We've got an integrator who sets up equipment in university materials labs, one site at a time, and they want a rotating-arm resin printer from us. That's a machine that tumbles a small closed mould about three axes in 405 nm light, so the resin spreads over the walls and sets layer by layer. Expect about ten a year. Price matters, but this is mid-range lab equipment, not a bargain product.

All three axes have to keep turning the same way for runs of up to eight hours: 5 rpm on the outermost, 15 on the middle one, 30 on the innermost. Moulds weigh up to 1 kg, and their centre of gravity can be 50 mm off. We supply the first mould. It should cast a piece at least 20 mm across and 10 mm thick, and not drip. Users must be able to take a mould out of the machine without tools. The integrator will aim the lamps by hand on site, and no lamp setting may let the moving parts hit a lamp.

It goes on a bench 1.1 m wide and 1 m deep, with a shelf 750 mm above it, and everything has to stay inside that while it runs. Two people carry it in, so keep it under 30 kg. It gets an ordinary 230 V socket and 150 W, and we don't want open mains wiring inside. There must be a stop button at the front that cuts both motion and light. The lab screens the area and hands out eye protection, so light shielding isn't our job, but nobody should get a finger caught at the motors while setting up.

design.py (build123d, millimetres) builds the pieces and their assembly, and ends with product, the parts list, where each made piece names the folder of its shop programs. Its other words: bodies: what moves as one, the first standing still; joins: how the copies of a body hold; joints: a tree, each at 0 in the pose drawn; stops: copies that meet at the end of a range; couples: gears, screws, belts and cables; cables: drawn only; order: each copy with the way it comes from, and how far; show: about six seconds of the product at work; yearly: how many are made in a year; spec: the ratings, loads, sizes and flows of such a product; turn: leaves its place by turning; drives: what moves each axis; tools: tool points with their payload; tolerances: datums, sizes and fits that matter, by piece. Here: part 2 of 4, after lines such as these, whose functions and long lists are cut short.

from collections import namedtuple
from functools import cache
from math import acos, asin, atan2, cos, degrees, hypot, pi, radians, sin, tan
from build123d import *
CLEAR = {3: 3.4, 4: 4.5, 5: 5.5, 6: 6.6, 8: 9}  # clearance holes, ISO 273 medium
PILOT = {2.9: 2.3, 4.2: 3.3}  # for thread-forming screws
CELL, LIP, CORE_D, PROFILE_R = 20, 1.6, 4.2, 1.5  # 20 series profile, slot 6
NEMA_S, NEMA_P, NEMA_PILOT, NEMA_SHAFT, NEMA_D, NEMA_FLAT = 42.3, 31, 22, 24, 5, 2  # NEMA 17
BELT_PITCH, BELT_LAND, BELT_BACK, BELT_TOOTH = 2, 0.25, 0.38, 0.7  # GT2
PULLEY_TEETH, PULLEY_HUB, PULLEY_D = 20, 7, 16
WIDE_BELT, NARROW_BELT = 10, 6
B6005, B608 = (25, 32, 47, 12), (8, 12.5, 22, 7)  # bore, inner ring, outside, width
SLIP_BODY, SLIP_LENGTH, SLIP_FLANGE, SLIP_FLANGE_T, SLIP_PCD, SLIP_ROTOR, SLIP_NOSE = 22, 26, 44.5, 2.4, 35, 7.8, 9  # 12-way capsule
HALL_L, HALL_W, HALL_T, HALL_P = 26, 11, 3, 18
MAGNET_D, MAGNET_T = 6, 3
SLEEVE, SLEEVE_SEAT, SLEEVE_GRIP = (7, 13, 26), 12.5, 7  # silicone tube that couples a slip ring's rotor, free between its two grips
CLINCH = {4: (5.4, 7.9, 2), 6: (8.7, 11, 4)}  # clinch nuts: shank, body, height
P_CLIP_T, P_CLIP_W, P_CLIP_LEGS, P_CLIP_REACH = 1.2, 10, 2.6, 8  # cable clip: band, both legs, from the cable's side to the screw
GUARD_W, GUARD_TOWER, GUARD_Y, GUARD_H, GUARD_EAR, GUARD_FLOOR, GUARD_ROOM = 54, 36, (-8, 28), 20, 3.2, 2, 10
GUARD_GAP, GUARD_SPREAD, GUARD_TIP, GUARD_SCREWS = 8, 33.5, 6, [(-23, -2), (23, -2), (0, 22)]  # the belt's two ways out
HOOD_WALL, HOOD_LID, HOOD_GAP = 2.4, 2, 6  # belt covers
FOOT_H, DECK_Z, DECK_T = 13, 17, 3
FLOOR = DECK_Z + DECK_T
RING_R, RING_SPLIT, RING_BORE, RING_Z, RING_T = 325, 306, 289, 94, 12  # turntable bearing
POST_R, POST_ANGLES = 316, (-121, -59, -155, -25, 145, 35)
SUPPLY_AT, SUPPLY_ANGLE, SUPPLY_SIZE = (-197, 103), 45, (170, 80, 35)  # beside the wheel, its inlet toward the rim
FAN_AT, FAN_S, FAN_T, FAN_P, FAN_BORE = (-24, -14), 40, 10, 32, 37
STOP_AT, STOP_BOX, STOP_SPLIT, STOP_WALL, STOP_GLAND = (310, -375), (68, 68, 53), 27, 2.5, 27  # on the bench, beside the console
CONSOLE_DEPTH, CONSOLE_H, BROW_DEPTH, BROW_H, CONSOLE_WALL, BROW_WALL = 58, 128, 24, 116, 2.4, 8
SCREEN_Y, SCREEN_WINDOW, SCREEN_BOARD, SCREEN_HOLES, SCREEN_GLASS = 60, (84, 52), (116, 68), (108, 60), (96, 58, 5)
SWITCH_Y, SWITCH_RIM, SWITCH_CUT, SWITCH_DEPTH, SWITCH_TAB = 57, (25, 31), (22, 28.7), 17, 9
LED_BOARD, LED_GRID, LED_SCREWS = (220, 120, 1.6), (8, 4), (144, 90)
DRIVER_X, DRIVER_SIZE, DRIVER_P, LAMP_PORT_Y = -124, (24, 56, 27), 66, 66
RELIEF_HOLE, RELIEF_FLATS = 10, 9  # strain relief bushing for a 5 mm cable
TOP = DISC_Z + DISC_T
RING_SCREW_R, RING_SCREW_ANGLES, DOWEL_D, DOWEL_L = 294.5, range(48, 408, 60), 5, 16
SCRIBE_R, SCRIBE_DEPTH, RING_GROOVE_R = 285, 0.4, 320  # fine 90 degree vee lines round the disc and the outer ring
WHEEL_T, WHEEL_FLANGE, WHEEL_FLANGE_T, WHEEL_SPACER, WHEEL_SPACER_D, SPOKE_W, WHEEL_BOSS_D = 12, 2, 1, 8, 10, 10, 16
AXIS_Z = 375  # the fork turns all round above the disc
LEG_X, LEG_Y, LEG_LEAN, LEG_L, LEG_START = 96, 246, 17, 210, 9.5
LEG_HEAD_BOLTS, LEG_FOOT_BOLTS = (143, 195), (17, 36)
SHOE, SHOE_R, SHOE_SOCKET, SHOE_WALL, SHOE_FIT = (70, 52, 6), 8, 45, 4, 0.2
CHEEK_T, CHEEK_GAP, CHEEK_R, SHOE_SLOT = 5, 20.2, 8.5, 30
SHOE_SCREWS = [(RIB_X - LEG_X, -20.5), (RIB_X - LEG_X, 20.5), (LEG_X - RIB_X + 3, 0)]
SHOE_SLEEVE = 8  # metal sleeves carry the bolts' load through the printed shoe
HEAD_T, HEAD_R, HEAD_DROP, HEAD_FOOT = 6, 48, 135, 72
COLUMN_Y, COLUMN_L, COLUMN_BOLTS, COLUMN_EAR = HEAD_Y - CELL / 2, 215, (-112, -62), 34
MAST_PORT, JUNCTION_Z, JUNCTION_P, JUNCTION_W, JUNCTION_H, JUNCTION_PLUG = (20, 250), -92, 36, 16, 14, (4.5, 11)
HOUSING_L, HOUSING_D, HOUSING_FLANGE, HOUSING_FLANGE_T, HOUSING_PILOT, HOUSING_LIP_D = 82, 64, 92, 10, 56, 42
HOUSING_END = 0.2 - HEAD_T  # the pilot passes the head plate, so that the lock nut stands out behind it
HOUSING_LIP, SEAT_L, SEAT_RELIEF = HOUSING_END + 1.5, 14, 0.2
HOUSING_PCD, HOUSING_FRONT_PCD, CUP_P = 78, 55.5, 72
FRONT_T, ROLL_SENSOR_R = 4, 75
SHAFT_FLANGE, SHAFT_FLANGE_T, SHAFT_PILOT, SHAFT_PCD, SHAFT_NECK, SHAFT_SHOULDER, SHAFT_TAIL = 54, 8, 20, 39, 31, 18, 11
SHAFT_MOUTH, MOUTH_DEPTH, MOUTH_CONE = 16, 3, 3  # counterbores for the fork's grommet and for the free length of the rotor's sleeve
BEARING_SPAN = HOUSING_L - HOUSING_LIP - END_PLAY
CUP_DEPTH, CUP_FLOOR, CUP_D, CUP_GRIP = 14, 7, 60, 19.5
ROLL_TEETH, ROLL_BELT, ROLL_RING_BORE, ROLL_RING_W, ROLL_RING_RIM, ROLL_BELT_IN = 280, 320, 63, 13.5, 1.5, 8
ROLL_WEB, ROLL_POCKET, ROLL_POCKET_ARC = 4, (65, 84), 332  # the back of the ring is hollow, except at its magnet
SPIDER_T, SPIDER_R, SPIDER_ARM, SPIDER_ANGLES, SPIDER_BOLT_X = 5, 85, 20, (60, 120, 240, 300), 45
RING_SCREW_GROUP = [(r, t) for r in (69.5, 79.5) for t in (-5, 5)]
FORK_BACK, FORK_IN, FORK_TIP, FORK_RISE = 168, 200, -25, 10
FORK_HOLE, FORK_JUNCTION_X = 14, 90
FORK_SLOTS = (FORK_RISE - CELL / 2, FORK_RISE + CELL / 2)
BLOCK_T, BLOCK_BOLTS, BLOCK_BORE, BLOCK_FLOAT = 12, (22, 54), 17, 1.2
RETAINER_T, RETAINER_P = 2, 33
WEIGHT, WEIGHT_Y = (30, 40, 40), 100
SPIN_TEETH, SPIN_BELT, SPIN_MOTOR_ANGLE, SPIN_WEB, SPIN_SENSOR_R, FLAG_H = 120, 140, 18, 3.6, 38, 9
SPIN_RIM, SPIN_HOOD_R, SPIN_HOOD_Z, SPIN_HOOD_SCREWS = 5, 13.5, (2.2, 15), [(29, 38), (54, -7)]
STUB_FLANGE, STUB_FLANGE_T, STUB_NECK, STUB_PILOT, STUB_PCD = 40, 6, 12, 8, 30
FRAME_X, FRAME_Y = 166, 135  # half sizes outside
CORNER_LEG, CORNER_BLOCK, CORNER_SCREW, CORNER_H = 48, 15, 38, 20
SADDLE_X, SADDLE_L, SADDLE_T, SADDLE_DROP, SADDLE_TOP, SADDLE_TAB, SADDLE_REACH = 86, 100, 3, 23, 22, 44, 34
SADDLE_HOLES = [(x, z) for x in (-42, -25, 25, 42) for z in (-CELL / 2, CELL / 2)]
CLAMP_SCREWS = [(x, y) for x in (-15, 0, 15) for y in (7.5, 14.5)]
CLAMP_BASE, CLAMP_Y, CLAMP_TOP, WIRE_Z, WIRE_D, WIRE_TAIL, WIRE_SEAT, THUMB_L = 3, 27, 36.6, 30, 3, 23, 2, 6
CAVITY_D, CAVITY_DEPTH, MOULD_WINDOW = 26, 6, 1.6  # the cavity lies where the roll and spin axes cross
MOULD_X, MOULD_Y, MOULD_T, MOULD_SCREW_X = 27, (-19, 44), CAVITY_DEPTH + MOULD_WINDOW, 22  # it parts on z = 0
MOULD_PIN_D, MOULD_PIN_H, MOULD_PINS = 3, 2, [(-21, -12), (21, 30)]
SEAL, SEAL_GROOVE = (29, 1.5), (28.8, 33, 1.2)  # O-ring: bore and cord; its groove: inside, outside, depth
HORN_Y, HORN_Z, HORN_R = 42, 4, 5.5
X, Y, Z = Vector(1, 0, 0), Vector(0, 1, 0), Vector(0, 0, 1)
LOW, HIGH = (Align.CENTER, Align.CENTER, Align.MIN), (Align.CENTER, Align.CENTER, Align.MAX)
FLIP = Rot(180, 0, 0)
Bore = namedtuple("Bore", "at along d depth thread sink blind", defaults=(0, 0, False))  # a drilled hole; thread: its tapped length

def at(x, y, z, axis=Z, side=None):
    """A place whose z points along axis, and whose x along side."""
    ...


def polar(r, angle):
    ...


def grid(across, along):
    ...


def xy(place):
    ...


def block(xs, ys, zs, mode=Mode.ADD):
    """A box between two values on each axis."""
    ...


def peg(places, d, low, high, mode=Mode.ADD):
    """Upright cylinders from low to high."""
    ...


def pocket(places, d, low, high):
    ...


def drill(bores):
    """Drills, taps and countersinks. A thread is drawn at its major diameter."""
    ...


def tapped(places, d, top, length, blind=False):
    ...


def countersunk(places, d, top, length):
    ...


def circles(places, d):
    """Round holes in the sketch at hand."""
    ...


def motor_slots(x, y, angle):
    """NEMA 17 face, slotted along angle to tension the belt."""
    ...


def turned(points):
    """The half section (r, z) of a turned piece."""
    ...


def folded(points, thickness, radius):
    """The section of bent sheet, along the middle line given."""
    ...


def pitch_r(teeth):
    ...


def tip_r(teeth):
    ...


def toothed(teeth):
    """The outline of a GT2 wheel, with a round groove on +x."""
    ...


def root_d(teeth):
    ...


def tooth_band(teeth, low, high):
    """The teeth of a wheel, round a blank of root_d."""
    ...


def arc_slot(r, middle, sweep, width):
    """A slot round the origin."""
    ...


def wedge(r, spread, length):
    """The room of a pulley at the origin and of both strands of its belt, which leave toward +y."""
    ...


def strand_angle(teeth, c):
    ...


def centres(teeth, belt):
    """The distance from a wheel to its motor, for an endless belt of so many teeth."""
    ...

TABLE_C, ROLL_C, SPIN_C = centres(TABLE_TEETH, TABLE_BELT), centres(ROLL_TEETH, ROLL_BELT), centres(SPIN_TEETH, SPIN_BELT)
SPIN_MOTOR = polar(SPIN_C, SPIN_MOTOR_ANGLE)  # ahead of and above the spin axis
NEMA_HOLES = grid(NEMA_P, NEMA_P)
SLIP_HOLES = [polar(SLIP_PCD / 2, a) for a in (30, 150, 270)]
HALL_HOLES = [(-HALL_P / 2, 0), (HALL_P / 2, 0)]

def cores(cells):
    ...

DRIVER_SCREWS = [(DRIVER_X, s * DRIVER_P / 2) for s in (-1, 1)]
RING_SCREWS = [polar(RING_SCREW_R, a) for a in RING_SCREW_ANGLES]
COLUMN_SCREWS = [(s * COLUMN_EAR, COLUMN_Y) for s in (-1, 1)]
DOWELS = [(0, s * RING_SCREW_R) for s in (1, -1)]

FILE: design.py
# ================================================================ mast
LEAN = Pos(0, 0, LEG_START) * Rot(0, -LEG_LEAN, 0)  # a leg in its shoe
SOCKET = CELL + 2 * SHOE_FIT + 2 * SHOE_WALL
CHEEK_Y = CHEEK_GAP / 2 + CHEEK_T
SHOE_BORES = [Bore(tuple((LEAN * Pos(0, -CHEEK_Y, z)).position), Y, CLEAR[5], 2 * CHEEK_Y) for z in LEG_FOOT_BOLTS]


def shoe_side(length):
    """A leaning cheek on a sole of the length given, as seen from the front."""
    with BuildSketch() as side:
        with Locations(Pos(0, LEG_START) * Rot(0, 0, LEG_LEAN) * Pos(0, (SHOE_SOCKET - CELL) / 2)):
            RectangleRounded(SOCKET, SHOE_SOCKET + CELL, 3)
        split(bisect_by=Plane.XZ, keep=Keep.BOTTOM)
        Rectangle(length, SHOE[2], align=(Align.CENTER, Align.MIN))
        fillet(side.vertices().filter_by(lambda v: abs(v.Y - SHOE[2]) < 0.01 and abs(v.X) < CELL), CHEEK_R)
    return side.sketch


def shoe_sole():
    with BuildSketch() as sole:
        RectangleRounded(*SHOE[:2], SHOE_R)
        circles(SHOE_SCREWS[:2], CLEAR[5])
        with Locations(SHOE_SCREWS[2]):
            SlotOverall(SHOE_SLOT, CLEAR[5], 90, mode=Mode.SUBTRACT)
    return sole.sketch


def make_leg_shoe():
    """Two bolts draw its cheeks onto the leg, so the mast's moment goes through metal into the disc's rib."""
    with BuildPart() as shoe:
        extrude(Plane.XZ * shoe_side(SHOE[0]), amount=CHEEK_Y, both=True)
        block((-SHOE[0], SHOE[0]), (-CHEEK_GAP / 2, CHEEK_GAP / 2), (0, 2 * SHOE_SOCKET), Mode.SUBTRACT)
        split(bisect_by=Plane.XY.offset(SHOE[2]))
        extrude(shoe_sole(), amount=SHOE[2])
        drill(SHOE_BORES)
    return shoe.part


def make_column_shoe():
    with BuildPart() as shoe:
        with BuildSketch():
            RectangleRounded(2 * COLUMN_EAR + 18, CELL + 4, 4)
            with Locations((0, -6)):
                RectangleRounded(SOCKET + 14, SOCKET + 12, 4)
        extrude(amount=SHOE[2])
        with BuildSketch():
            RectangleRounded(SOCKET, SOCKET, 3)
        extrude(amount=SHOE_SOCKET + 3)
        with BuildSketch(Plane.XZ):
            Polygon((-COLUMN_EAR + 7, 0), (COLUMN_EAR - 7, 0), (COLUMN_EAR - 7, SHOE[2]),
                    (SOCKET / 2, 22), (-SOCKET / 2, 22), (-COLUMN_EAR + 7, SHOE[2]), align=None)
        extrude(amount=6, both=True)
        Box(CELL + 2 * SHOE_FIT, CELL + 2 * SHOE_FIT, 2 * SHOE_SOCKET, align=LOW, mode=Mode.SUBTRACT)
        pocket([(x, 0) for x, _ in COLUMN_SCREWS], SHOE_SLEEVE + 0.3, 0, SHOE[2])
    return shoe.part


HEAD_BOLTS = [(s * (LEG_X - k * sin(radians(LEG_LEAN))), TOP + LEG_START + k * cos(radians(LEG_LEAN)) - AXIS_Z)
              for s in (1, -1) for k in LEG_HEAD_BOLTS]
HOUSING_BOLTS = [polar(HOUSING_PCD / 2, a) for a in (45, 135, 225, 315)]
FRONT_SCREWS = [polar(HOUSING_FRONT_PCD / 2, a) for a in (0, 90, 180, 270)]
CUP_SCREWS = [(s * CUP_P / 2, 0) for s in (-1, 1)]
JUNCTION_SCREWS = [(s * JUNCTION_P / 2, JUNCTION_Z) for s in (-1, 1)]
HEAD_BORES = (tapped(HEAD_BOLTS + HOUSING_BOLTS + [(0, z) for z in COLUMN_BOLTS], 5, HEAD_T, HEAD_T) + tapped(CUP_SCREWS, 4, HEAD_T, HEAD_T)
              + tapped(JUNCTION_SCREWS, 3, HEAD_T, HEAD_T))


def make_head_plate():
    with BuildPart() as plate:
        with BuildSketch() as outline:
            with BuildLine():
                Polyline((-HEAD_R, 0), (-HEAD_R, -60), (-HEAD_FOOT, -HEAD_DROP), (HEAD_FOOT, -HEAD_DROP), (HEAD_R, -60), (HEAD_R, 0))
                ThreePointArc((HEAD_R, 0), (0, HEAD_R), (-HEAD_R, 0))
            make_face()
            fillet(outline.vertices().filter_by_position(Axis.Y, -HEAD_DROP, -1), 6)
            circles([(0, 0)], HOUSING_PILOT + 0.3)
        extrude(amount=HEAD_T, dir=Z)
        drill(HEAD_BORES)
    return plate.part


HOUSING_BORES = tapped(FRONT_SCREWS, 4, HOUSING_L, 9, blind=True) + [Bore((x, y, 0), Z, CLEAR[5], HOUSING_FLANGE_T) for x, y in HOUSING_BOLTS]
EDGE, PILOT_L = 0.5, 4  # chamfers; length of a pilot


def relieved(r, step, low, high):
    """The half section between two bearing seats, which lie at the ends of a length."""
    return [(r, low + SEAT_L), (r + step, low + SEAT_L + 1), (r + step, high - SEAT_L - 1), (r, high - SEAT_L)]


def make_roll_housing():
    """Both 6005 bearings sit in one H7 bore, between the lip and the motor plate. The flange bears on z = 0."""
    seat, lip, pilot, flange, body = B6005[2] / 2, HOUSING_LIP_D / 2, HOUSING_PILOT / 2, HOUSING_FLANGE / 2, HOUSING_D / 2
    with BuildPart() as housing:
        revolve(turned([(lip, HOUSING_END), (pilot - EDGE, HOUSING_END), (pilot, HOUSING_END + EDGE), (pilot, 0), (flange - EDGE, 0), (flange, EDGE),
                        (flange, HOUSING_FLANGE_T - EDGE), (flange - EDGE, HOUSING_FLANGE_T),
                        (body, HOUSING_FLANGE_T), (body, HOUSING_L - EDGE), (body - EDGE, HOUSING_L), (seat + EDGE, HOUSING_L), (seat, HOUSING_L - EDGE),
                        *relieved(seat, SEAT_RELIEF, HOUSING_LIP, HOUSING_L)[::-1], (seat, HOUSING_LIP), (lip, HOUSING_LIP)]), Axis.Z)
        drill(HOUSING_BORES)
    return housing.part


FRONT_BORES = tapped([(x, -ROLL_SENSOR_R) for x, _ in HALL_HOLES] + [(x, y - ROLL_C) for x, y in GUARD_SCREWS], 3, FRONT_T, FRONT_T)


def make_roll_motor_plate():
    """Keeps the front bearing in, and hangs the roll motor and its home sensor under the housing."""
    side = [(GUARD_W / 2 + 1, -ROLL_C - 28), (GUARD_W / 2 + 1, -44), (46, -14), (46, 4)]
    with BuildPart() as plate:
        with BuildSketch() as outline:
            Polygon(*side, (0, 46), *[(-x, y) for x, y in reversed(side)], align=None)
            fillet(outline.vertices(), 5)
            circles([(0, 0)], HOUSING_LIP_D)
            circles(FRONT_SCREWS, CLEAR[4])
            circles(HOUSING_BOLTS[2:], 9)  # a key reaches the housing's lower bolts through these
            motor_slots(0, -ROLL_C, 90)
        extrude(amount=FRONT_T)
        drill(FRONT_BORES)
    return plate.part


SHAFT_BOLTS = [polar(SHAFT_PCD / 2, a) for a in (45, 135, 225, 315)]
SPANNER_HOLES = [Bore((s * SHAFT_FLANGE / 2, 0, -SHAFT_FLANGE_T / 2), -s * X, 4, 6, blind=True) for s in (1, -1)]  # hold it against the lock nut
SHAFT_BORES = tapped(SHAFT_BOLTS, 5, 0, SHAFT_FLANGE_T) + SPANNER_HOLES
SHAFT_SEAT = SHAFT_FLANGE_T + SHAFT_SHOULDER  # from the flange's face to the front bearing
SHAFT_THREAD = SHAFT_SEAT + BEARING_SPAN
SHAFT_L = SHAFT_THREAD + SHAFT_TAIL
RELIEF_D, RELIEF_W, SLEEVE_ROOM = 22.6, 3, SLEEVE[2] - SLEEVE_GRIP


def make_roll_shaft():
    """Hollow, for the leads of the spin axis and their plug. The flange's face lies on z = 0; the seats are k5, the tail M25 x 1.5 for a KM5 nut."""
    pilot, flange, neck, seat = SHAFT_PILOT / 2, SHAFT_FLANGE / 2, SHAFT_NECK / 2, B6005[0] / 2
    bore, mouth, relief = SLEEVE_SEAT / 2, SHAFT_MOUTH / 2, 0.5 - SHAFT_THREAD
    with BuildPart() as shaft:
        revolve(turned([(mouth, PILOT_L), (mouth, PILOT_L - MOUTH_DEPTH), (bore, PILOT_L - MOUTH_DEPTH - MOUTH_CONE),
                        (bore, SLEEVE_ROOM - SHAFT_L), (mouth, SLEEVE_ROOM - MOUTH_CONE - SHAFT_L), (mouth, -SHAFT_L),
                        (seat - 1.2, -SHAFT_L), (seat, 1.2 - SHAFT_L), (seat, relief - RELIEF_W),
                        (RELIEF_D / 2, relief - RELIEF_W), (RELIEF_D / 2, relief), (seat, relief),
                        *relieved(seat, -SEAT_RELIEF, -SHAFT_THREAD, -SHAFT_SEAT), (seat, -SHAFT_SEAT), (neck, -SHAFT_SEAT), (neck, -SHAFT_FLANGE_T),
                        (flange - EDGE, -SHAFT_FLANGE_T), (flange, EDGE - SHAFT_FLANGE_T),
                        (flange, -EDGE), (flange - EDGE, 0), (pilot, 0), (pilot, PILOT_L - EDGE), (pilot - EDGE, PILOT_L)]), Axis.Z)
        drill(SHAFT_BORES)
    return shaft.part


SPACER_L, INNER_SPACER, OUTER_SPACER = BEARING_SPAN - 2 * B6005[3], (25.2, 31), (41.5, 46.8)  # a matched pair; bore and outside
COLLAR_D, COLLAR_L = 40.3, 10  # holds the inner spacer on the axis until the shaft is in


def spacer(bore, outside):
    with BuildPart() as sleeve:
        peg([(0, 0)], outside, 0, SPACER_L)
        pocket([(0, 0)], bore, 0, SPACER_L)
        chamfer(sleeve.edges().filter_by(GeomType.CIRCLE), 0.3)
    return sleeve.part


def make_inner_spacer():
    with BuildPart() as sleeve:
        add(spacer(*INNER_SPACER))
        add(tube(INNER_SPACER[0], COLLAR_D, (SPACER_L - COLLAR_L) / 2, (SPACER_L + COLLAR_L) / 2))
    return sleeve.part


def make_outer_spacer():
    return spacer(*OUTER_SPACER)


def make_slip_ring_cup():
    """Its rim lies on z = 0, against the back of the head plate."""
    tall = CUP_DEPTH + CUP_FLOOR
    with BuildPart() as cup:
        with BuildSketch():
            Circle(CUP_D / 2 + 2)
            SlotCenterToCenter(CUP_P, 12)
        extrude(amount=tall)
        pocket([(0, 0)], CUP_D - 8, 0, CUP_DEPTH)
        pocket([(0, 0)], SLIP_BODY + 0.6, 0, tall)
        pocket(SLIP_HOLES, PILOT[2.9], 0, tall)
        pocket(CUP_SCREWS, CLEAR[4], 0, tall)
        pocket(CUP_SCREWS, 8.4, CUP_GRIP, tall)
    return cup.part


# ================================================================ fork
RING_PLACES = [xy(Rot(0, 0, a) * Pos(r, t)) for a in SPIDER_ANGLES for r, t in RING_SCREW_GROUP]
SPIDER_BOLTS = [(s * SPIDER_BOLT_X, z) for s in (-1, 1) for z in FORK_SLOTS]
SPIDER_BORES = tapped(SPIDER_BOLTS, 5, SPIDER_T, SPIDER_T) + countersunk(SHAFT_BOLTS, 5, SPIDER_T, SPIDER_T)
RING_BORES = tapped(RING_PLACES, 3, 0, ROLL_WEB)
ROLL_TEETH_END = (WIDE_BELT + 1) / 2 - ROLL_BELT_IN  # the flange lies ahead of this


def ring_pocket():
    inside, outside = ROLL_POCKET
    return arc_slot((inside + outside) / 2, 90, ROLL_POCKET_ARC, outside - inside)


def make_roll_ring():
    """The GT2 wheel of the roll axis. The spider bears on z = 0, inside the raised rim."""
    with BuildPart() as ring:
        peg([(0, 0)], 2 * (tip_r(ROLL_TEETH) + WHEEL_FLANGE), ROLL_TEETH_END, ROLL_RING_RIM)
        peg([(0, 0)], root_d(ROLL_TEETH), -ROLL_RING_W, 0)
        pocket([(0, 0)], 2 * ROLL_RING_BORE, -ROLL_RING_W, 0)
        pocket([(0, 0)], 2 * SPIDER_R + 0.3, 0, ROLL_RING_RIM)
        extrude(Pos(0, 0, -ROLL_RING_W) * ring_pocket(), amount=ROLL_RING_W - ROLL_WEB, dir=Z, mode=Mode.SUBTRACT)
        pocket([(0, -ROLL_SENSOR_R)], MAGNET_D + 0.2, -ROLL_RING_W, MAGNET_T - ROLL_RING_W)
        drill(RING_BORES)
        add(tooth_band(ROLL_TEETH, -ROLL_RING_W, ROLL_TEETH_END))
    return ring.part


def make_spider():
    with BuildPart() as spider:
        with BuildSketch():
            for a in SPIDER_ANGLES[:2]:
                Rectangle(3 * SPIDER_R, SPIDER_ARM, a)
            Circle(SPIDER_R, mode=Mode.INTERSECT)
            Circle(SHAFT_FLANGE / 2 + 3)
            with Locations((0, FORK_RISE)):
                RectangleRounded(2 * SPIDER_BOLT_X + 18, 2 * CELL, 4)
            circles([(0, 0)], SHAFT_PILOT + 0.2)
            circles(RING_PLACES, CLEAR[3])
        extrude(amount=SPIDER_T)
        drill(SPIDER_BORES)
    return spider.part


def make_fork_grommet():
    return grommet(FORK_HOLE, CELL, 1, play=0.15)


# The bearing blocks: the face toward the inner frame lies on z = 0, y is up, and x points forward on the right arm, back on the left
BLOCK_END = BLOCK_BOLTS[1] + 8
BLOCK_LOW, BLOCK_HIGH = FORK_RISE - CELL, FORK_RISE + CELL
DRIVE_BLOCK_OUTLINE = [(-BLOCK_END, BLOCK_HIGH), (-BLOCK_END, BLOCK_LOW), (-14, -22), (14, -22), (84, -4), (84, 43), (36, 43)]
IDLE_BLOCK_OUTLINE = [(BLOCK_END, BLOCK_LOW), (BLOCK_END, BLOCK_HIGH), (-24, BLOCK_HIGH), (-24, -12), (-14, -22), (36, -22)]
BLOCK_R = 4
RETAINER_SCREWS = [(0, s * RETAINER_P / 2) for s in (-1, 1)]
DRIVE_BLOCK_BORES = (tapped([(-y, z) for y in BLOCK_BOLTS for z in FORK_SLOTS], 5, 0, BLOCK_T) + tapped(RETAINER_SCREWS, 3, 0, 7, blind=True)
                     + [Bore((x, y, 0), -Z, CLEAR[3], BLOCK_T) for x, y in SPIN_HOOD_SCREWS])
IDLE_BLOCK_BORES = (tapped([(y, z) for y in BLOCK_BOLTS for z in FORK_SLOTS], 5, 0, BLOCK_T)
                    + tapped([(SPIN_SENSOR_R, x) for x, _ in HALL_HOLES], 3, 0, 7, blind=True))


def bearing_block(outline, seat):
    with BuildPart() as plate:
        with BuildSketch() as plan:
            Polygon(*outline, align=None)
            fillet(plan.vertices(), BLOCK_R)
        extrude(amount=BLOCK_T, dir=-Z)
        pocket([(0, 0)], BLOCK_BORE, -BLOCK_T, 0)
        pocket([(0, 0)], B608[2], -seat, 0)
        with Locations((0, 0, -EDGE)):
            Cone(B608[2] / 2, B608[2] / 2 + EDGE, EDGE, align=LOW, mode=Mode.SUBTRACT)
    return plate.part


def make_drive_block():
    """Holds the located 608 bearing and the spin motor."""
    with BuildPart() as plate:
        add(bearing_block(DRIVE_BLOCK_OUTLINE, B608[3]))
        with BuildSketch() as face:
            Rectangle(4 * SPIN_C, 4 * SPIN_C)
            motor_slots(*SPIN_MOTOR, 0)
        extrude(face.sketch, amount=-BLOCK_T, mode=Mode.INTERSECT)
        drill(DRIVE_BLOCK_BORES)
    return plate.part


def make_idle_block():
    """Its 608 bearing floats along the seat."""
    with BuildPart() as plate:
        add(bearing_block(IDLE_BLOCK_OUTLINE, B608[3] + BLOCK_FLOAT))
        drill(IDLE_BLOCK_BORES)
    return plate.part


def make_spin_belt_guard():
    """Covers the spin motor's pulley and both strands as far as the wheel. It stands on the drive block, above the motor's screws."""
    low, high = SPIN_HOOD_Z
    spread, wheel = strand_angle(SPIN_TEETH, SPIN_C), tip_r(SPIN_TEETH) + WHEEL_FLANGE + 2
    pulley, length = Pos(*SPIN_MOTOR) * Rot(0, 0, SPIN_MOTOR_ANGLE + 90), SPIN_C - pitch_r(SPIN_TEETH) * sin(radians(spread))
    with BuildPart() as guard:
        extrude(Pos(0, 0, low) * pulley * wedge(SPIN_HOOD_R + HOOD_WALL, spread, length), amount=high + HOOD_LID - low)
        fillet(guard.edges().filter_by(Axis.Z).sort_by_distance(pulley.position)[-2:], 1.2)
        extrude(pulley * wedge(SPIN_HOOD_R, spread, length), amount=high, mode=Mode.SUBTRACT)
        peg(SPIN_HOOD_SCREWS, 7, 0, high + HOOD_LID)
        pocket([(0, 0)], 2 * wheel, 0, high + HOOD_LID)
        pocket(SPIN_HOOD_SCREWS, PILOT[2.9], 0, 10)
    return guard.part


def make_bearing_retainer():
    with BuildPart() as retainer:
        with BuildSketch():
            SlotOverall(RETAINER_P + 11, 28, 90)
            circles([(0, 0)], BLOCK_BORE)
            circles(RETAINER_SCREWS, CLEAR[3])
        extrude(amount=RETAINER_T)
    return retainer.part


WEIGHT_BORES = countersunk([(x, 0) for x in cores(2)], 5, WEIGHT[0], WEIGHT[0])


def make_counterweight():
    with BuildPart() as weight:
        Box(WEIGHT[1], WEIGHT[2], WEIGHT[0], align=LOW)
        fillet(weight.edges().filter_by(Axis.Y), 1)
        drill(WEIGHT_BORES)
    return weight.part


# ================================================================ inner frame
STUB_SEAT = FORK_IN - BLOCK_T - FRAME_X  # from the frame's end to the bearing
STUB_L = STUB_SEAT + B608[3] - 0.2
STUB_BOLTS = grid(CELL, CELL)
STUB_SCREWS = [(s * STUB_PCD / 2, 0) for s in (-1, 1)]
STUB_END = tapped([(0, 0)], 4, STUB_L, 9, blind=True)
STUB_BORES = tapped(STUB_BOLTS, 5, STUB_FLANGE_T, STUB_FLANGE_T) + tapped(STUB_SCREWS, 4, STUB_FLANGE_T, STUB_FLANGE_T)
STUB_PILOT_D = STUB_PILOT - 0.15


def make_stub_shaft():
    pilot, flange, neck, seat = STUB_PILOT_D / 2, STUB_FLANGE / 2, STUB_NECK / 2, B608[0] / 2
    with BuildPart() as stub:
        revolve(turned([(0, -PILOT_L), (pilot - EDGE, -PILOT_L), (pilot, EDGE - PILOT_L), (pilot, 0),
                        (flange - EDGE, 0), (flange, EDGE), (flange, STUB_FLANGE_T - EDGE),
                        (flange - EDGE, STUB_FLANGE_T), (neck, STUB_FLANGE_T), (neck, STUB_SEAT - EDGE), (neck - EDGE, STUB_SEAT), (seat, STUB_SEAT),
                        (seat, STUB_L - EDGE), (seat - EDGE, STUB_L), (0, STUB_L)]), Axis.Z)
        drill(STUB_BORES + STUB_END)
    return stub.part


SPIN_BORE, SPIN_BOLT_ROOM = STUB_NECK + 0.1, 6  # the ends of the stub's bolts reach into the web


def make_spin_wheel():
    tip = tip_r(SPIN_TEETH)
    with BuildPart() as wheel:
        peg([(0, 0)], 2 * (tip + WHEEL_FLANGE), 0, SPIN_WEB)
        peg([(0, 0)], root_d(SPIN_TEETH), 0, WHEEL_T)
        pocket([(0, 0)], 2 * (tip - SPIN_RIM), SPIN_WEB, WHEEL_T)
        pocket([(0, 0)], SPIN_BORE, 0, SPIN_WEB)
        pocket(STUB_SCREWS, CLEAR[4], 0, SPIN_WEB)
        pocket(STUB_BOLTS, SPIN_BOLT_ROOM, 0, SPIN_WEB)
        add(tooth_band(SPIN_TEETH, SPIN_WEB, WHEEL_T))
    return wheel.part


def make_home_flag():
    """Carries the magnet of the spin axis past its sensor."""
    with BuildPart() as flag:
        with BuildSketch():
            Circle(STUB_FLANGE / 2)
            with Locations((SPIN_SENSOR_R / 2, 0)):
                SlotCenterToCenter(SPIN_SENSOR_R, 12)
        extrude(amount=SPIN_WEB)
        peg([(SPIN_SENSOR_R, 0)], 12, 0, FLAG_H)
        pocket([(SPIN_SENSOR_R, 0)], MAGNET_D + 0.2, FLAG_H - MAGNET_T, FLAG_H)
        pocket([(0, 0)], STUB_NECK + 0.3, 0, SPIN_WEB)
        pocket(STUB_SCREWS, CLEAR[4], 0, SPIN_WEB)
        pocket(STUB_BOLTS, SPIN_BOLT_ROOM, 0, SPIN_WEB)
    return flag.part


def make_corner_bracket():
    side = [(CORNER_LEG, 0), (CORNER_LEG, CORNER_BLOCK), (CORNER_LEG - CELL, CORNER_BLOCK), (CORNER_LEG - CELL, 6), (CELL, 6)]
    with BuildPart() as bracket:
        with BuildSketch() as plan:
            Polygon((0, 0), *side, *[(y, x) for x, y in reversed(side)], align=None)
            chamfer(plan.vertices().filter_by(lambda v: v.X == v.Y or min(v.X, v.Y) > 10), 1.5)
        extrude(amount=CORNER_H / 2, both=True)
        drill([Bore((CORNER_SCREW, CORNER_BLOCK, 0), -Y, CLEAR[5], CORNER_BLOCK), Bore((CORNER_BLOCK, CORNER_SCREW, 0), -X, CLEAR[5], CORNER_BLOCK)])
    return bracket.part


# A saddle: the rail's outer face lies on y = 0, x runs along the rail, and y points into the frame
SADDLE_EDGE = SADDLE_TOP - 2 * SADDLE_T
SADDLE_VENTS = [(7.5 * k, -3) for k in range(-2, 3)]
SADDLE_BORES = tapped(CLAMP_SCREWS, 3, SADDLE_TOP + SADDLE_T, SADDLE_T)
WIRE_RUN = Vector(SADDLE_X - MOULD_X, FRAME_Y - CLAMP_Y - HORN_Y, HORN_Z - WIRE_Z)  # from a clamp to the mould
WIRE_L = round(WIRE_RUN.length + WIRE_SEAT + WIRE_TAIL)


def wire_way(hand):
    return Vector(hand * WIRE_RUN.X, WIRE_RUN.Y, WIRE_RUN.Z).normalized()


def make_saddle():
    mid = SADDLE_T / 2
    with BuildPart() as saddle:
        extrude(Plane.YZ * folded([(-mid, SADDLE_EDGE - 2), (-mid, SADDLE_TOP + mid), (SADDLE_REACH, SADDLE_TOP + mid)], SADDLE_T, SADDLE_T),
                amount=SADDLE_TAB / 2, both=True)
        split(bisect_by=Plane.XZ.offset(-SADDLE_REACH))
        with BuildSketch(Plane.XZ):
            with Locations((0, (SADDLE_EDGE - SADDLE_DROP) / 2)):
                RectangleRounded(SADDLE_L, SADDLE_EDGE + SADDLE_DROP, 3)
            circles(SADDLE_HOLES, CLEAR[5])
            circles(SADDLE_VENTS, 3)
        extrude(amount=SADDLE_T)
        drill(SADDLE_BORES)
    return saddle.part


def make_wire_clamp():
    """Bored both ways, so that it serves on either hand. The thumb screw bears where the bores cross."""
    base = SADDLE_TOP + SADDLE_T
    with BuildPart() as clamp:
        with BuildSketch(Plane.XY.offset(base)):
            with Locations((0, (SADDLE_REACH + 3) / 2)):
                RectangleRounded(SADDLE_TAB, SADDLE_REACH - 3, 3)
        extrude(amount=CLAMP_BASE)
        with BuildSketch(Plane.XY.offset(base)):
            with Locations((0, CLAMP_Y)):
                RectangleRounded(24, 2 * (SADDLE_REACH - CLAMP_Y), 3)
        extrude(amount=CLAMP_TOP - base)
        chamfer(clamp.edges().group_by(Axis.Z)[-1], 1.5)
        pocket(CLAMP_SCREWS, CLEAR[3], base, base + CLAMP_BASE)
        pocket([(0, CLAMP_Y)], 4, WIRE_Z, CLAMP_TOP)  # M3 heat-set insert
        with Locations(*[at(0, CLAMP_Y, WIRE_Z, wire_way(hand)) for hand in (1, -1)]):
            Cylinder(WIRE_D / 2 + 0.1, 30, mode=Mode.SUBTRACT)
    return clamp.part


def make_holder_wire():
    with BuildPart() as wire:
        Cylinder(WIRE_D / 2, WIRE_L, align=LOW)
        chamfer(wire.edges().filter_by(GeomType.CIRCLE), 0.3)
    return wire.part


# ================================================================ mould
# Both halves are printed solid in clear PETG without pigment or UV stabiliser, which passes 405 nm and looks frosted white.
# The light reaches the charge through two equal windows. The cavity is wiped with release agent and charged, then the halves are screwed shut.
SADDLES = [Rot(turn, 0, 0) * Pos(-hand * SADDLE_X, -FRAME_Y, 0) for turn in (0, 180) for hand in (1, -1)]
WIRES = [saddle * at(0, CLAMP_Y, WIRE_Z, -wire_way(hand)) * Pos(0, 0, WIRE_TAIL - WIRE_L) for saddle, hand in zip(SADDLES, (1, -1, 1, -1))]
MOULD_SCREWS = [(s * MOULD_SCREW_X, 0) for s in (-1, 1)]


def mould_plan():
    with BuildSketch() as plan:
        with Locations((0, sum(MOULD_Y) / 2)):
            RectangleRounded(2 * MOULD_X, MOULD_Y[1] - MOULD_Y[0], 1.5)
        for s in (-1, 1):
            horn = [(MOULD_X - 13, MOULD_Y[0] + 2), (MOULD_X - HORN_R, -HORN_Y), (MOULD_X + HORN_R, -HORN_Y), (MOULD_X, MOULD_Y[0] + 2)]
            Polygon(*[(s * x, y) for x, y in horn[::s]], align=None)
        with Locations(*grid(2 * MOULD_X, 2 * HORN_Y)):
            Circle(HORN_R)
    return plan.sketch


def cavity():
    with BuildSketch() as outline:
        Circle(CAVITY_D / 2)
    return outline.sketch


def make_mould_top():
    with BuildPart() as half:
        extrude(mould_plan(), amount=MOULD_T, dir=Z)
        extrude(cavity(), amount=CAVITY_DEPTH, taper=15, mode=Mode.SUBTRACT)
        (x0, y0), (x1, y1) = MOULD_PINS
        pocket([(x0, y0)], MOULD_PIN_D + 0.3, 0, MOULD_PIN_H + 0.5)
        with BuildSketch():  # the second pin finds a slot that points at the first
            with Locations((x1, y1)):
                SlotCenterToCenter(1, MOULD_PIN_D + 0.3, degrees(atan2(y1 - y0, x1 - x0)))
        extrude(amount=MOULD_PIN_H + 0.5, mode=Mode.SUBTRACT)
        pocket(MOULD_SCREWS, CLEAR[3], 0, MOULD_T)
        pocket(MOULD_SCREWS, 4, MOULD_T - 5, MOULD_T)  # M3 heat-set inserts
        with Locations(*WIRES[:2]):
            Cylinder(WIRE_D / 2 + 0.1, 20, align=LOW, mode=Mode.SUBTRACT)
    return half.part


def make_mould_bottom():
    with BuildPart() as half:
        extrude(mould_plan(), amount=MOULD_T, dir=-Z)
        extrude(cavity(), amount=-CAVITY_DEPTH, taper=15, mode=Mode.SUBTRACT)
        with BuildSketch():
            Circle(SEAL_GROOVE[1] / 2)
            Circle(SEAL_GROOVE[0] / 2, mode=Mode.SUBTRACT)
        extrude(amount=-SEAL_GROOVE[2], mode=Mode.SUBTRACT)
        peg(MOULD_PINS, MOULD_PIN_D, 0, MOULD_PIN_H)
        chamfer(half.edges().group_by(Axis.Z)[-1], 0.4)
        pocket(MOULD_SCREWS, CLEAR[3], -MOULD_T, 0)
        with Locations(*WIRES[2:]):
            Cylinder(WIRE_D / 2 + 0.1, 20, align=LOW, mode=Mode.SUBTRACT)
    return half.part


# ================================================================ standard parts
HEADS = {"ISO7380": {3: (5.7, 1.65, 2), 4: (7.6, 2.2, 2.5), 5: (9.5, 2.75, 3)},
         "ISO4762": {3: (5.5, 3, 2.5), 4: (7, 4, 3), 5: (8.5, 5, 4), 6: (10, 6, 5)},
         "ISO10642": {3: (6.7, 1.86, 2), 5: (11.2, 3.1, 3)}, "TAPPING": {2.9: (5.5, 2.4, 0), 4.2: (8, 3.5, 0)}}  # head's diameter and height, key
NUTS = {"ISO4032 M3": (3, 5.5, 2.4), "ISO4032 M5": (5, 8, 4.7),
        "ISO4032 M8": (8, 13, 6.8), "ISO4035 M8": (8, 13, 4)}  # thread, across flats, height
RINGS = {"ISO7089 M4": (4.3, 9, 0, 0.8), "ISO7089 M5": (5.3, 10, 0, 1),
         "ISO7089 M6": (6.4, 12, 0, 1.6), "INSERT M3x4": (3, 4, -4, 0), "INSERT M5x7": (5, 6, -7, 0),
         "STANDOFF M3x12": (3, 4.2, 0, 12)}  # bore, outside, from, to


def tube(bore, outside, low, high):
    with BuildPart() as ring:
        peg([(0, 0)], outside, low, high)
        pocket([(0, 0)], bore, low, high)
    return ring.part


def hexagon(bore, flats, tall):
    with BuildPart() as nut:
        with BuildSketch():
            RegularPolygon(flats / 2, 6, major_radius=False)
            circles([(0, 0)], bore)
        extrude(amount=tall)
    return nut.part


def screw(kind, d, length):
    head, tall, key = HEADS[kind][d]
    r, top = head / 2, 0 if kind == "ISO10642" else tall
    flat, taper = (0.1, 0.8) if kind == "TAPPING" else (0.38, 0.12)
    tip = [(0, -length), (flat * d, -length), (d / 2, taper * d - length)]
    crown = {"ISO7380": [(d / 2, 0), (r, 0), (r, 0.15 * tall), (0.9 * r, 0.4 * tall), (0.4 * r, tall)],
             "ISO4762": [(d / 2, 0), (r, 0), (r, 0.9 * tall), (0.9 * r, tall)],
             "ISO10642": [(d / 2, -tall), (r, 0)], "TAPPING": [(d / 2, 0), (r, 0), (r, 0.58 * tall), (0.65 * r, tall)]}[kind]
    with BuildPart() as body:
        revolve(turned(tip + crown + [(0, top)]), Axis.Z)
        with BuildSketch(Plane.XY.offset(top)):
            if key:
                RegularPolygon(key / 2, 6, major_radius=False)
            else:
                Rectangle(d, d / 5)
                Rectangle(d / 5, d)
        extrude(amount=-0.55 * tall, mode=Mode.SUBTRACT)
    return body.part

@cache
def standard(name):
    """A screw, nut, washer or insert, by its name in the standard."""
    if name in NUTS:
        return hexagon(*NUTS[name])
    if name in RINGS:
        return tube(*RINGS[name])
    kind, size = name.split()
    return screw(kind, *map(float, size.lstrip("M").split("x")))


@cache
def slot_nut(d, length=5.8):
    """Bears under the lips on z = 0; the slot runs along x."""
    with BuildPart() as nut:
        with BuildSketch(Plane.YZ):
            Polygon((-5, 0), (-5, -2.1), (-4, -3.1), (4, -3.1), (5, -2.1), (5, 0), (2.9, 0), (2.9, 1.3), (-2.9, 1.3), (-2.9, 0), align=None)
        extrude(amount=length / 2, both=True)
        pocket([(0, 0)], d, -4, 2)
    return nut.part


def clinch_nut(d):
    shank, body, tall = CLINCH[d]
    with BuildPart() as nut:
        peg([(0, 0)], body, 0, tall)
        peg([(0, 0)], shank, -0.9, 0)
        pocket([(0, 0)], d, -1, tall)
    return nut.part


def make_mould_seal():
    with BuildPart() as ring:
        Torus(sum(SEAL) / 2, SEAL[1] / 2)
    return ring.part


def clip_eye(d):
    """How far a cable lies beside its clip's screw, and above the face."""
    return P_CLIP_REACH + d / 2, P_CLIP_T + d / 2


def p_clip(d):
    """The cable runs along y above x = 0; the screw stands at +x."""
    aside, up = clip_eye(d)
    loop, bend, leg = up - P_CLIP_T / 2, 1 + P_CLIP_T / 2, P_CLIP_LEGS - P_CLIP_T / 2  # along the middle of the band
    fall = asin((up - leg - bend) / (loop + bend))
    knee, end = (loop + bend) * cos(fall), aside + 5
    with BuildPart() as clip:
        with BuildLine(Plane.XZ) as path:
            Line((end, P_CLIP_T / 2), (0, P_CLIP_T / 2))
            CenterArc((0, up), loop, -90, -270 - degrees(fall))
            CenterArc((knee, leg + bend), bend, 180 - degrees(fall), 90 + degrees(fall))
            Line((knee, leg), (end, leg))
        with BuildSketch(Plane(at(end, 0, P_CLIP_T / 2, -X, Y))):
            Rectangle(P_CLIP_W, P_CLIP_T)
        sweep(path=path.line)
        pocket([(aside, 0)], 4.4, 0, P_CLIP_LEGS)
        fillet(clip.edges().filter_by(Axis.Z).group_by(Axis.X)[-1], 0.4 * P_CLIP_W)
    return clip.part


def make_strain_relief():
    """The head bears on z = 0; the barb snaps behind the sheet."""
    hole = RELIEF_HOLE / 2
    with BuildPart() as bush:
        revolve(turned([(2.5, 0), (2.5, -8.4), (hole - 0.9, -8.4), (hole + 0.5, -2.1), (hole - 0.1, -2.1), (hole - 0.1, 0)]), Axis.Z)
        Box(2 * RELIEF_HOLE, RELIEF_FLATS - 0.2, 20, mode=Mode.INTERSECT)
        Box(2 * RELIEF_HOLE, 0.3, 9, align=HIGH, mode=Mode.SUBTRACT)
        with BuildSketch():
            Circle(hole + 1.5)
            Rectangle(2 * RELIEF_HOLE, RELIEF_FLATS + 2.4, mode=Mode.INTERSECT)
            circles([(0, 0)], 5)
        extrude(amount=5.6)
    return bush.part


def inner_ring(bearing):
    return tube(bearing[0], bearing[1], 0, bearing[3])


def outer_ring(bearing):
    with BuildPart() as ring:
        add(tube(bearing[1] + 0.2, bearing[2], 0, bearing[3]))
        for z in (0, bearing[3] - 0.3):  # the seals lie below the faces
            pocket([(0, 0)], bearing[2] - 0.25 * (bearing[2] - bearing[0]), z, z + 0.3)
    return ring.part


def make_magnet():
    with BuildPart() as magnet:
        peg([(0, 0)], MAGNET_D, 0, MAGNET_T)
    return magnet.part


def make_lock_nut():
    with BuildPart() as nut:
        revolve(turned([(12.5, 0), (16, 0), (19, 1.8), (19, 7), (12.5, 7)]), Axis.Z)
        with PolarLocations(19, 4):
            Box(4, 5, 14, mode=Mode.SUBTRACT)
    return nut.part


def make_levelling_foot():
    with BuildPart() as foot:
        revolve(turned([(0, -FOOT_H), (14.4, -FOOT_H), (15, 0.6 - FOOT_H), (15, -9), (13.5, -8), (8, -6), (4, -6), (4, 29.3), (3.3, 30), (0, 30)]),
                Axis.Z)
        with BuildSketch():
            RegularPolygon(7, 6, major_radius=False)
        extrude(amount=-6)
    return foot.part


def grommet(across, panel, wall=1.5, play=0):
    """A slit nylon bush, whose barb snaps behind the panel."""
    hole, bore = across / 2 - play, across / 2 - play - wall
    with BuildPart() as ring:
        revolve(turned([(bore + 0.5, 1.5), (bore, 1), (bore, -panel - 3), (hole - 0.15, -panel - 3), (hole + 0.35 + 2 * play, -panel - play),
                        (hole, -panel - play), (hole, 0), (hole + 2, 0), (hole + 1.5, 1.5)]), Axis.Z)
        with Locations((0, 0, -panel - 3)):
            for size in ((across + 2, 1.5), (1.5, across + 2)):
                Box(*size, min(panel + 2.5, 10), align=LOW, mode=Mode.SUBTRACT)
    return ring.part


def make_dowel():
    with BuildPart() as pin:
        peg([(0, 0)], DOWEL_D, 0, DOWEL_L)
        chamfer(pin.edges().filter_by(GeomType.CIRCLE), 0.5)
    return pin.part


def make_thumb_screw():
    with BuildPart() as thumb:
        revolve(turned([(0, -THUMB_L), (1.5, 1.5 - THUMB_L), (1.5, 0), (4.6, 0), (5, 0.4), (5, 2.6), (4.6, 3), (0, 3)]), Axis.Z)
        with PolarLocations(5.2, 16):
            Cylinder(0.5, 6, mode=Mode.SUBTRACT)
    return thumb.part


def make_swivel_knob():
    with BuildPart() as knob:
        with BuildSketch(Plane.XZ) as wings:
            Polygon((-12, 2), (12, 2), (28, 8), (28, 14), (8, 11), (-8, 11), (-28, 14), (-28, 8), align=None)
            fillet(wings.vertices().filter_by(lambda v: abs(v.X) > 20), 2)
        extrude(amount=3.5, both=True)
        peg([(0, 0)], 16, 0, 12)
        peg([(0, 0)], 5, -16, 0)
    return knob.part


# ================================================================ bought units
# The turntable bearing is drilled, reamed and tapped by its maker, to order. Its balls are drawn as one ridge
def make_outer_ring():
    with BuildPart() as ring:
        revolve(turned([(RING_SPLIT + 0.2, 0), (RING_R - 1, 0), (RING_R, 1), (RING_R, RING_T - 1),
                        (RING_R - 1, RING_T), (RING_GROOVE_R + 0.5, RING_T), (RING_GROOVE_R, RING_T - 0.5), (RING_GROOVE_R - 0.5, RING_T),
                        (RING_SPLIT + 1.2, RING_T), (RING_SPLIT + 0.2, RING_T - 1),
                        (RING_SPLIT + 0.2, 9), (RING_SPLIT + 3.1, 6), (RING_SPLIT + 0.2, 3)]), Axis.Z)
        pocket([polar(POST_R, a) for a in POST_ANGLES], CLEAR[5], 0, RING_T)
    return ring.part


def make_inner_ring():
    with BuildPart() as ring:
        revolve(turned([(RING_BORE, 0), (RING_SPLIT, 0), (RING_SPLIT, 3), (RING_SPLIT + 3, 6), (RING_SPLIT, 9),
                        (RING_SPLIT, RING_T - 1), (RING_SPLIT - 1, RING_T), (RING_BORE, RING_T)]), Axis.Z)
        pocket(RING_SCREWS, 5, 0, RING_T)
        pocket(DOWELS, DOWEL_D + 0.03, 0, RING_T)  # reamed; the dowels are bonded in, so that nothing strains the race
    return ring.part


def motor_plan(corner):
    with BuildSketch() as plan:
        Rectangle(NEMA_S, NEMA_S)
        chamfer(plan.vertices(), corner)
    return plan.sketch


@cache
def motor_caps(length):
    """Both end caps; the face lies on z = 0, and the keyed socket looks to -y."""
    with BuildPart() as caps:
        extrude(motor_plan(4), amount=-8)
        extrude(Pos(0, 0, -length) * motor_plan(4), amount=9)
        peg([(0, 0)], NEMA_PILOT, 0, 2)
        pocket([(0, 0)], NEMA_D + 0.1, -7, 2)
        pocket(NEMA_HOLES, 3, -4.5, 0)
        pocket(NEMA_HOLES, 5.6, -length, 1.2 - length)
        block((-8, 8), (-NEMA_S / 2 - 5, -NEMA_S / 2), (2 - length, 9 - length))
    return caps.part


@cache
def motor_stator(length):
    with BuildPart() as stator:
        extrude(Pos(0, 0, -8) * motor_plan(6), amount=17 - length)
    return stator.part


@cache
def make_motor_shaft():
    with BuildPart() as shaft:
        peg([(0, 0)], NEMA_D, -6.8, NEMA_SHAFT)
        chamfer(shaft.edges().group_by(Axis.Z)[-1], 0.3)
        block((NEMA_FLAT, NEMA_D), (-NEMA_D, NEMA_D), (4, NEMA_SHAFT), Mode.SUBTRACT)
    return shaft.part


@cache
def pulley(belt):
    """The hub's end lies on z = 0."""
    with BuildPart() as wheel:
        extrude(Pos(0, 0, PULLEY_HUB + 1) * toothed(PULLEY_TEETH), amount=belt + 1, dir=Z)
        peg([(0, 0)], PULLEY_D, 0, PULLEY_HUB + 1)
        peg([(0, 0)], PULLEY_D, PULLEY_HUB + belt + 2, PULLEY_HUB + belt + 3)
        pocket([(0, 0)], NEMA_D, 0, PULLEY_HUB + belt + 3)
        drill([Bore((PULLEY_D / 2, 0, PULLEY_HUB / 2), -X, 3, PULLEY_D / 2)])
    return wheel.part


@cache
def make_set_screw():
    with BuildPart() as grub:
        revolve(turned([(0, -5), (1.15, -5), (1.5, -4.65), (1.5, 0), (0, 0)]), Axis.Z)
        with BuildSketch():
            RegularPolygon(0.75, 6, major_radius=False)
        extrude(amount=-2, mode=Mode.SUBTRACT)
    return grub.part


def belt(teeth, count, width, angle):
    """An endless GT2 belt round a wheel at the origin, which stands turned by angle, and the motor's pulley on +x."""
    big, small, c = pitch_r(teeth), pitch_r(PULLEY_TEETH), centres(teeth, count)
    lead = radians(angle) * big
    a = acos((big - small) / c)
    wrap, run = big * (pi - a), c * sin(a)

    def point(s, out):
        s %= count * BELT_PITCH
        if s > count * BELT_PITCH / 2:
            x, y = point(count * BELT_PITCH - s, out)
            return x, -y
        if s < wrap:
            return polar(big + out, 180 + degrees(s / big))
        if s < wrap + run:
            return (big + out) * cos(a) + (s - wrap) * sin(a), -(big + out) * sin(a) + (s - wrap) * cos(a)
        x, y = polar(small + out, degrees((s - wrap - run) / small - a))
        return c + x, y

    tooth = [(-0.56, 0), (-0.3, BELT_TOOTH), (0.3, BELT_TOOTH), (0.56, 0)]  # its round teeth are drawn as trapezoids
    back = [point(s, BELT_BACK) for s in (0, wrap, wrap + run, count * BELT_PITCH / 2, -wrap - run, -wrap)]
    with BuildPart() as band:
        with BuildSketch():
            with BuildLine():
                ThreePointArc(back[5], back[0], back[1])
                Line(back[1], back[2])
                ThreePointArc(*back[2:5])
                Line(back[4], back[5])
            make_face()
            Polygon(*[point(lead + k * BELT_PITCH + s, 0.02 - BELT_LAND - depth) for k in range(count) for s, depth in tooth],
                    align=None, mode=Mode.SUBTRACT)
        extrude(amount=width, dir=Z)
    return band.part


@cache
def make_slip_ring():
    """The flange bears on z = 0, the body lies below."""
    with BuildPart() as stator:
        peg([(0, 0)], SLIP_BODY, -SLIP_LENGTH, 0)
        peg([(0, 0)], SLIP_FLANGE, 0, SLIP_FLANGE_T)
        pocket([(0, 0)], SLIP_ROTOR + 0.1, -10, SLIP_FLANGE_T)
        pocket(SLIP_HOLES, CLEAR[3], 0, SLIP_FLANGE_T)
    return stator.part


@cache
def make_slip_rotor():
    with BuildPart() as rotor:
        peg([(0, 0)], SLIP_ROTOR, -9.9, SLIP_FLANGE_T + SLIP_NOSE)
        chamfer(rotor.edges().group_by(Axis.Z)[-1], 0.5)
    return rotor.part


@cache
def make_hall_sensor():
    with BuildPart() as sensor:
        with BuildSketch():
            RectangleRounded(HALL_L, HALL_W, 2)
            circles(HALL_HOLES, CLEAR[3])
        extrude(amount=HALL_T)
    return sensor.part


def make_junction_block():
    """The plugs go into its two long sides."""
    half = JUNCTION_W / 2
    with BuildPart() as junction:
        block((-JUNCTION_P / 2 - 4, JUNCTION_P / 2 + 4), (-half, half), (0, 3))
        block((-14, 14), (-half, half), (0, JUNCTION_H))
        pocket([(x, 0) for x, _ in JUNCTION_SCREWS], CLEAR[3], 0, 3)
        for s in (-1, 1):  # sockets, each row with its keyway
            block((-12.5, 12.5), (s * half, s * (half - 1.5)), JUNCTION_PLUG, Mode.SUBTRACT)
            block((-1.5, 1.5), (s * half, s * (half - 1.5)), (JUNCTION_PLUG[1], JUNCTION_H), Mode.SUBTRACT)
    return junction.part


SUPPLY_CORD = (SUPPLY_SIZE[0] / 2 + 12, 0, SUPPLY_SIZE[2] / 2)  # where the 24 V cord leaves its sleeve


def make_power_supply():
    """A welded shell without vents. Its IEC 60320 C18 inlet looks to -x."""
    length, width, tall = SUPPLY_SIZE
    inlet = at(-length / 2, 0, tall / 2, -X, -Y)
    with BuildPart() as supply:
        Box(*SUPPLY_SIZE, align=LOW)
        fillet(supply.edges().filter_by(Axis.X), 4)
        with BuildSketch(Plane(inlet)):
            Polygon((-12.3, -8.3), (12.3, -8.3), (12.3, 3.3), (7.3, 8.3), (-7.3, 8.3), (-12.3, 3.3), align=None)
        extrude(amount=-16.5, mode=Mode.SUBTRACT)
        with Locations(*[inlet * Pos(x, -2, -16.5) for x in (-7, 7)]):
            Box(2, 4, 15, align=LOW)
        with Locations(at(*SUPPLY_CORD, X)):
            Cone(6, 4, SUPPLY_CORD[0] - length / 2, align=HIGH)
    return supply.part


SWITCH_TABS = (0, -10)


def make_switch_housing():
    with BuildPart() as housing:
        with BuildSketch():
            RectangleRounded(*SWITCH_RIM, 1)
        extrude(amount=2.2)
        Box(SWITCH_CUT[0] - 0.3, SWITCH_CUT[1] - 0.5, SWITCH_DEPTH, align=HIGH)
        with BuildSketch(Plane.YZ):  # snap wedges
            end = SWITCH_CUT[1] / 2 - 0.3
            Polygon((end, -11), (end + 0.75, -CONSOLE_WALL - 0.5), (end, -CONSOLE_WALL + 0.3), align=None)
            mirror(about=Plane.YZ)
        extrude(amount=5, both=True)
        block((-10.1, 10.1), (-13.1, 13.1), (-5, 2.2), Mode.SUBTRACT)
        with Locations(*[(0, y, -SWITCH_DEPTH) for y in SWITCH_TABS]):
            Box(6.3, 0.8, SWITCH_TAB, align=HIGH)
    return housing.part


def make_switch_rocker():
    with BuildPart() as rocker:
        with BuildSketch(Plane.YZ):
            Polygon((-12.9, -5), (12.9, -5), (12.9, 2.5), (0, 2.5), (-12, 6), (-12.9, 2), align=None)
        extrude(amount=10, both=True)
    return rocker.part


STOP_POLES = (-14, 14)


def stop_shell(low, high):
    with BuildPart() as shell:
        with BuildSketch():
            RectangleRounded(*STOP_BOX[:2], 5)
        extrude(amount=STOP_BOX[2])
        fillet(shell.edges().group_by(Axis.Z)[-1], 2)
        with Locations((0, 0, STOP_WALL)):
            Box(*[size - 2 * STOP_WALL for size in STOP_BOX], align=LOW, mode=Mode.SUBTRACT)
        block((-STOP_BOX[0], STOP_BOX[0]), (-STOP_BOX[1], STOP_BOX[1]), (low, high), Mode.INTERSECT)
    return shell.part


def make_stop_box():
    """With its M20 gland, which grips the cord."""
    with BuildPart() as box:
        add(stop_shell(0, STOP_SPLIT))
        with BuildSketch(Plane(at(0, STOP_BOX[1] / 2, STOP_SPLIT / 2, Y, X))):
            RegularPolygon(12, 6, major_radius=False)
        extrude(amount=6.5)
        with Locations(at(0, STOP_BOX[1] / 2, STOP_SPLIT / 2, Y)):
            Cylinder(11, STOP_GLAND, align=LOW)
        fillet(box.edges().group_by(Axis.Y)[-1], 5)
        drill([Bore((0, STOP_BOX[1] / 2 + STOP_GLAND, STOP_SPLIT / 2), -Y, 5, STOP_GLAND + STOP_WALL)])
    return box.part


def make_stop_lid():
    with BuildPart() as lid:
        add(stop_shell(STOP_SPLIT, STOP_BOX[2]))
        pocket([(0, 0)], 22.1, 0, STOP_BOX[2])
        pocket(grid(STOP_BOX[0] - 13, STOP_BOX[1] - 13), 6, STOP_BOX[2] - 1.5, STOP_BOX[2])  # sunk lid screws
    return lid.part


def make_stop_body():
    with BuildPart() as body:
        peg([(0, 0)], 29.5, 0, 11)
        peg([(0, 0)], 22, -13, 0)
        peg([(0, 0)], 29, -9, -STOP_WALL)
        pocket([(0, 0)], 18.2, 5, 11)
    return body.part


def make_stop_head():
    with BuildPart() as head:
        peg([(0, 0)], 40, 20, 39)
        fillet(head.edges().group_by(Axis.Z)[-1], 9)
        peg([(0, 0)], 18.1, 10, 20)
    return head.part


def make_stop_contacts():
    with BuildPart() as contacts:
        block((-19, 19), (-13, 13), (-19, -13))
        block((-19, 19), (-5, 5), (-47, -19))
        pocket([(x, 0) for x in STOP_POLES], 6.5, -47, -45)
        drill([Bore((x, 5, STOP_SPLIT / 2 - STOP_BOX[2]), -Y, 2.5, 3) for x in STOP_POLES])
    return contacts.part


def make_fan_frame():
    with BuildPart() as frame:
        with BuildSketch():
            RectangleRounded(FAN_S, FAN_S, 4)
            circles([(0, 0)], FAN_BORE)
            circles(grid(FAN_P, FAN_P), 3.5)
        extrude(amount=FAN_T)
        with BuildSketch():
            Circle(10)
            Rectangle(FAN_S, 2.5)
            Rectangle(2.5, FAN_S)
        extrude(amount=2)
    return frame.part


def make_fan_rotor():
    with BuildPart() as rotor:
        peg([(0, 0)], 20, 2, FAN_T - 0.5)
        with PolarLocations(13.2, 7):
            with Locations(Location((0, 0, 6), (40, 0, 0))):
                Box(8.4, 8, 0.8)
    return rotor.part


def make_screen_board():
    """The component side lies on z = 0 and looks to -z."""
    with BuildPart() as board:
        with BuildSketch():
            RectangleRounded(*SCREEN_BOARD, 2)
            circles(grid(*SCREEN_HOLES), 3.2)
        extrude(amount=1.6)
        block((13, 27), (-14, -8), (-7, 0))  # keyed socket
        block((-20, -6), (-7, 7), (-1.5, 0))
    return board.part


def make_screen_glass():
    with BuildPart() as glass:
        with Locations((0, 0, 1.6)):
            Box(*SCREEN_GLASS, align=LOW)
    return glass.part


def make_led_board():
    length, width, thick = LED_BOARD
    with BuildPart() as board:
        Box(*LED_BOARD, align=LOW)
        with Locations((0, 0, thick)):
            with GridLocations(length / LED_GRID[0], width / LED_GRID[1] - 4, *LED_GRID):
                Box(5, 5, 2, align=LOW)
        block((4 - length / 2, 12 - length / 2), (width / 2 - 16, width / 2 - 6), (thick, 7))  # keyed socket
        pocket(grid(*LED_SCREWS), CLEAR[3], 0, thick)
    return board.part


def make_led_driver():
    with BuildPart() as driver:
        Box(*DRIVER_SIZE, align=LOW)
        fillet(driver.edges().filter_by(Axis.Z), 2)
        with BuildSketch():
            SlotCenterToCenter(DRIVER_P, 9, 90)
        extrude(amount=2)
        pocket([(0, y) for _, y in DRIVER_SCREWS], CLEAR[3], 0, 2)
    return driver.part


# ================================================================ where each piece goes, in the order of assembly
# A list of fits goes in as one unit. way: the move that takes a copy out again, in the axes of its own place; None for a belt.
# An endless belt hangs loose round its shaft before that joint is closed, and is laid on its wheels at its step
Fit = namedtuple("Fit", "piece places way body", defaults=(60 * Z, None))
Group = namedtuple("Group", "name body steps place way aside", defaults=(None,))  # built on the bench first; aside: what is pushed out of its way
HOME = Location()
WASHERS = {"Washer M4": 0.8, "Fender washer M5": 1.2, "Heavy washer M5": 2}  # those that are not 1 thick


def point(place, *local):
    return [round(v, 3) for v in (place * Pos(*local)).position]


def heading(place, way):
    return tuple(round(v, 5) + 0 for v in (place * Pos(way)).position - place.position)


def spread(frame, points, z=0):
    return [frame * Pos(x, y, z) for x, y in points]


def behind(frame, points, z=0):
    return [place * FLIP for place in spread(frame, points, z)]


def lifted(places, z):
    return [place * Pos(0, 0, z) for place in places]


def slot_nuts(screws, grip, name="Slot nut"):
    """Slid along the slot, which follows each screw's x."""
    return Fit(name, lifted(screws, -grip - LIP), 600 * X)


def washered(screw_name, places, washer="Washer M5", body=None):
    return [Fit(washer, places, body=body), Fit(screw_name, lifted(places, WASHERS.get(washer, 1)), body=body)]


def bridged(screw_name, places, body=None):
    """A bolt through a profile: a heavy washer carries its head across the slot, onto the solid corners."""
    return washered(screw_name, places, "Heavy washer M5", body)


def clipped(d, places, turn):
    """Cable clips, screwed into a slot that follows each place's x."""
    return [slot_nuts(places, 0, "Slot nut M4"),
            Fit(f"Cable clip {d}", [place * Rot(0, 0, turn) * Pos(-clip_eye(d)[0], 0) for place in places], 20 * Z),
            *washered("Button screw M4x8", lifted(places, P_CLIP_LEGS), "Washer M4")]


def nuts(places, grip):
    return Fit("Nut M5", [place * FLIP for place in lifted(places, -grip)], 20 * Z)


def motor(kind, length, face, rotor, angle, belt_kind, hub):
    """A motor with its pulley; angle is how far the shaft stands turned."""
    shaft = face * Rot(0, 0, angle)
    return [[Fit(f"{kind} motor caps", [face]), Fit(f"{kind} motor stator", [face]), Fit(f"{kind} motor shaft", [shaft], body=rotor)],
            Fit(f"{belt_kind} pulley", [shaft * hub], hub.z_axis.direction.Z * 60 * Z, rotor),
            Fit("Set screw M3x5, thread lock", [shaft * hub * at(NEMA_FLAT + 5, 0, PULLEY_HUB / 2, X)], 20 * Z, rotor)]


def bearing(name, place, shaft):
    return [Fit(f"{name} outer ring", [place], 100 * Z), Fit(f"{name} inner ring", [place], body=shaft)]


def slip_ring(place, screw_name, rotor):
    """The capsule is screwed to one link. Its rotor is turned by the other, through a sleeve that bends to any offset between them."""
    return [[Fit("Slip ring", [place]), Fit("Slip ring rotor", [place], body=rotor)],
            Fit(screw_name, spread(place, SLIP_HOLES, SLIP_FLANGE_T)),
            Fit("Rotor sleeve", lifted([place], SLIP_FLANGE_T + SLIP_NOSE - SLEEVE_GRIP), 20 * Z, rotor)]


def junction(place):
    return [Fit("Junction block", [place]), Fit("Button screw M3x8", spread(place, [(x, 0) for x, _ in JUNCTION_SCREWS], 3))]


def sensor(place, screw_name):
    return [Fit("Home sensor", [place]), Fit(screw_name, spread(place, HALL_HOLES, HALL_T))]


def geared(angle, teeth):
    return angle * teeth / PULLEY_TEETH


# ---------------------------------------------------------------- base
DECK = Pos(0, 0, FLOOR)
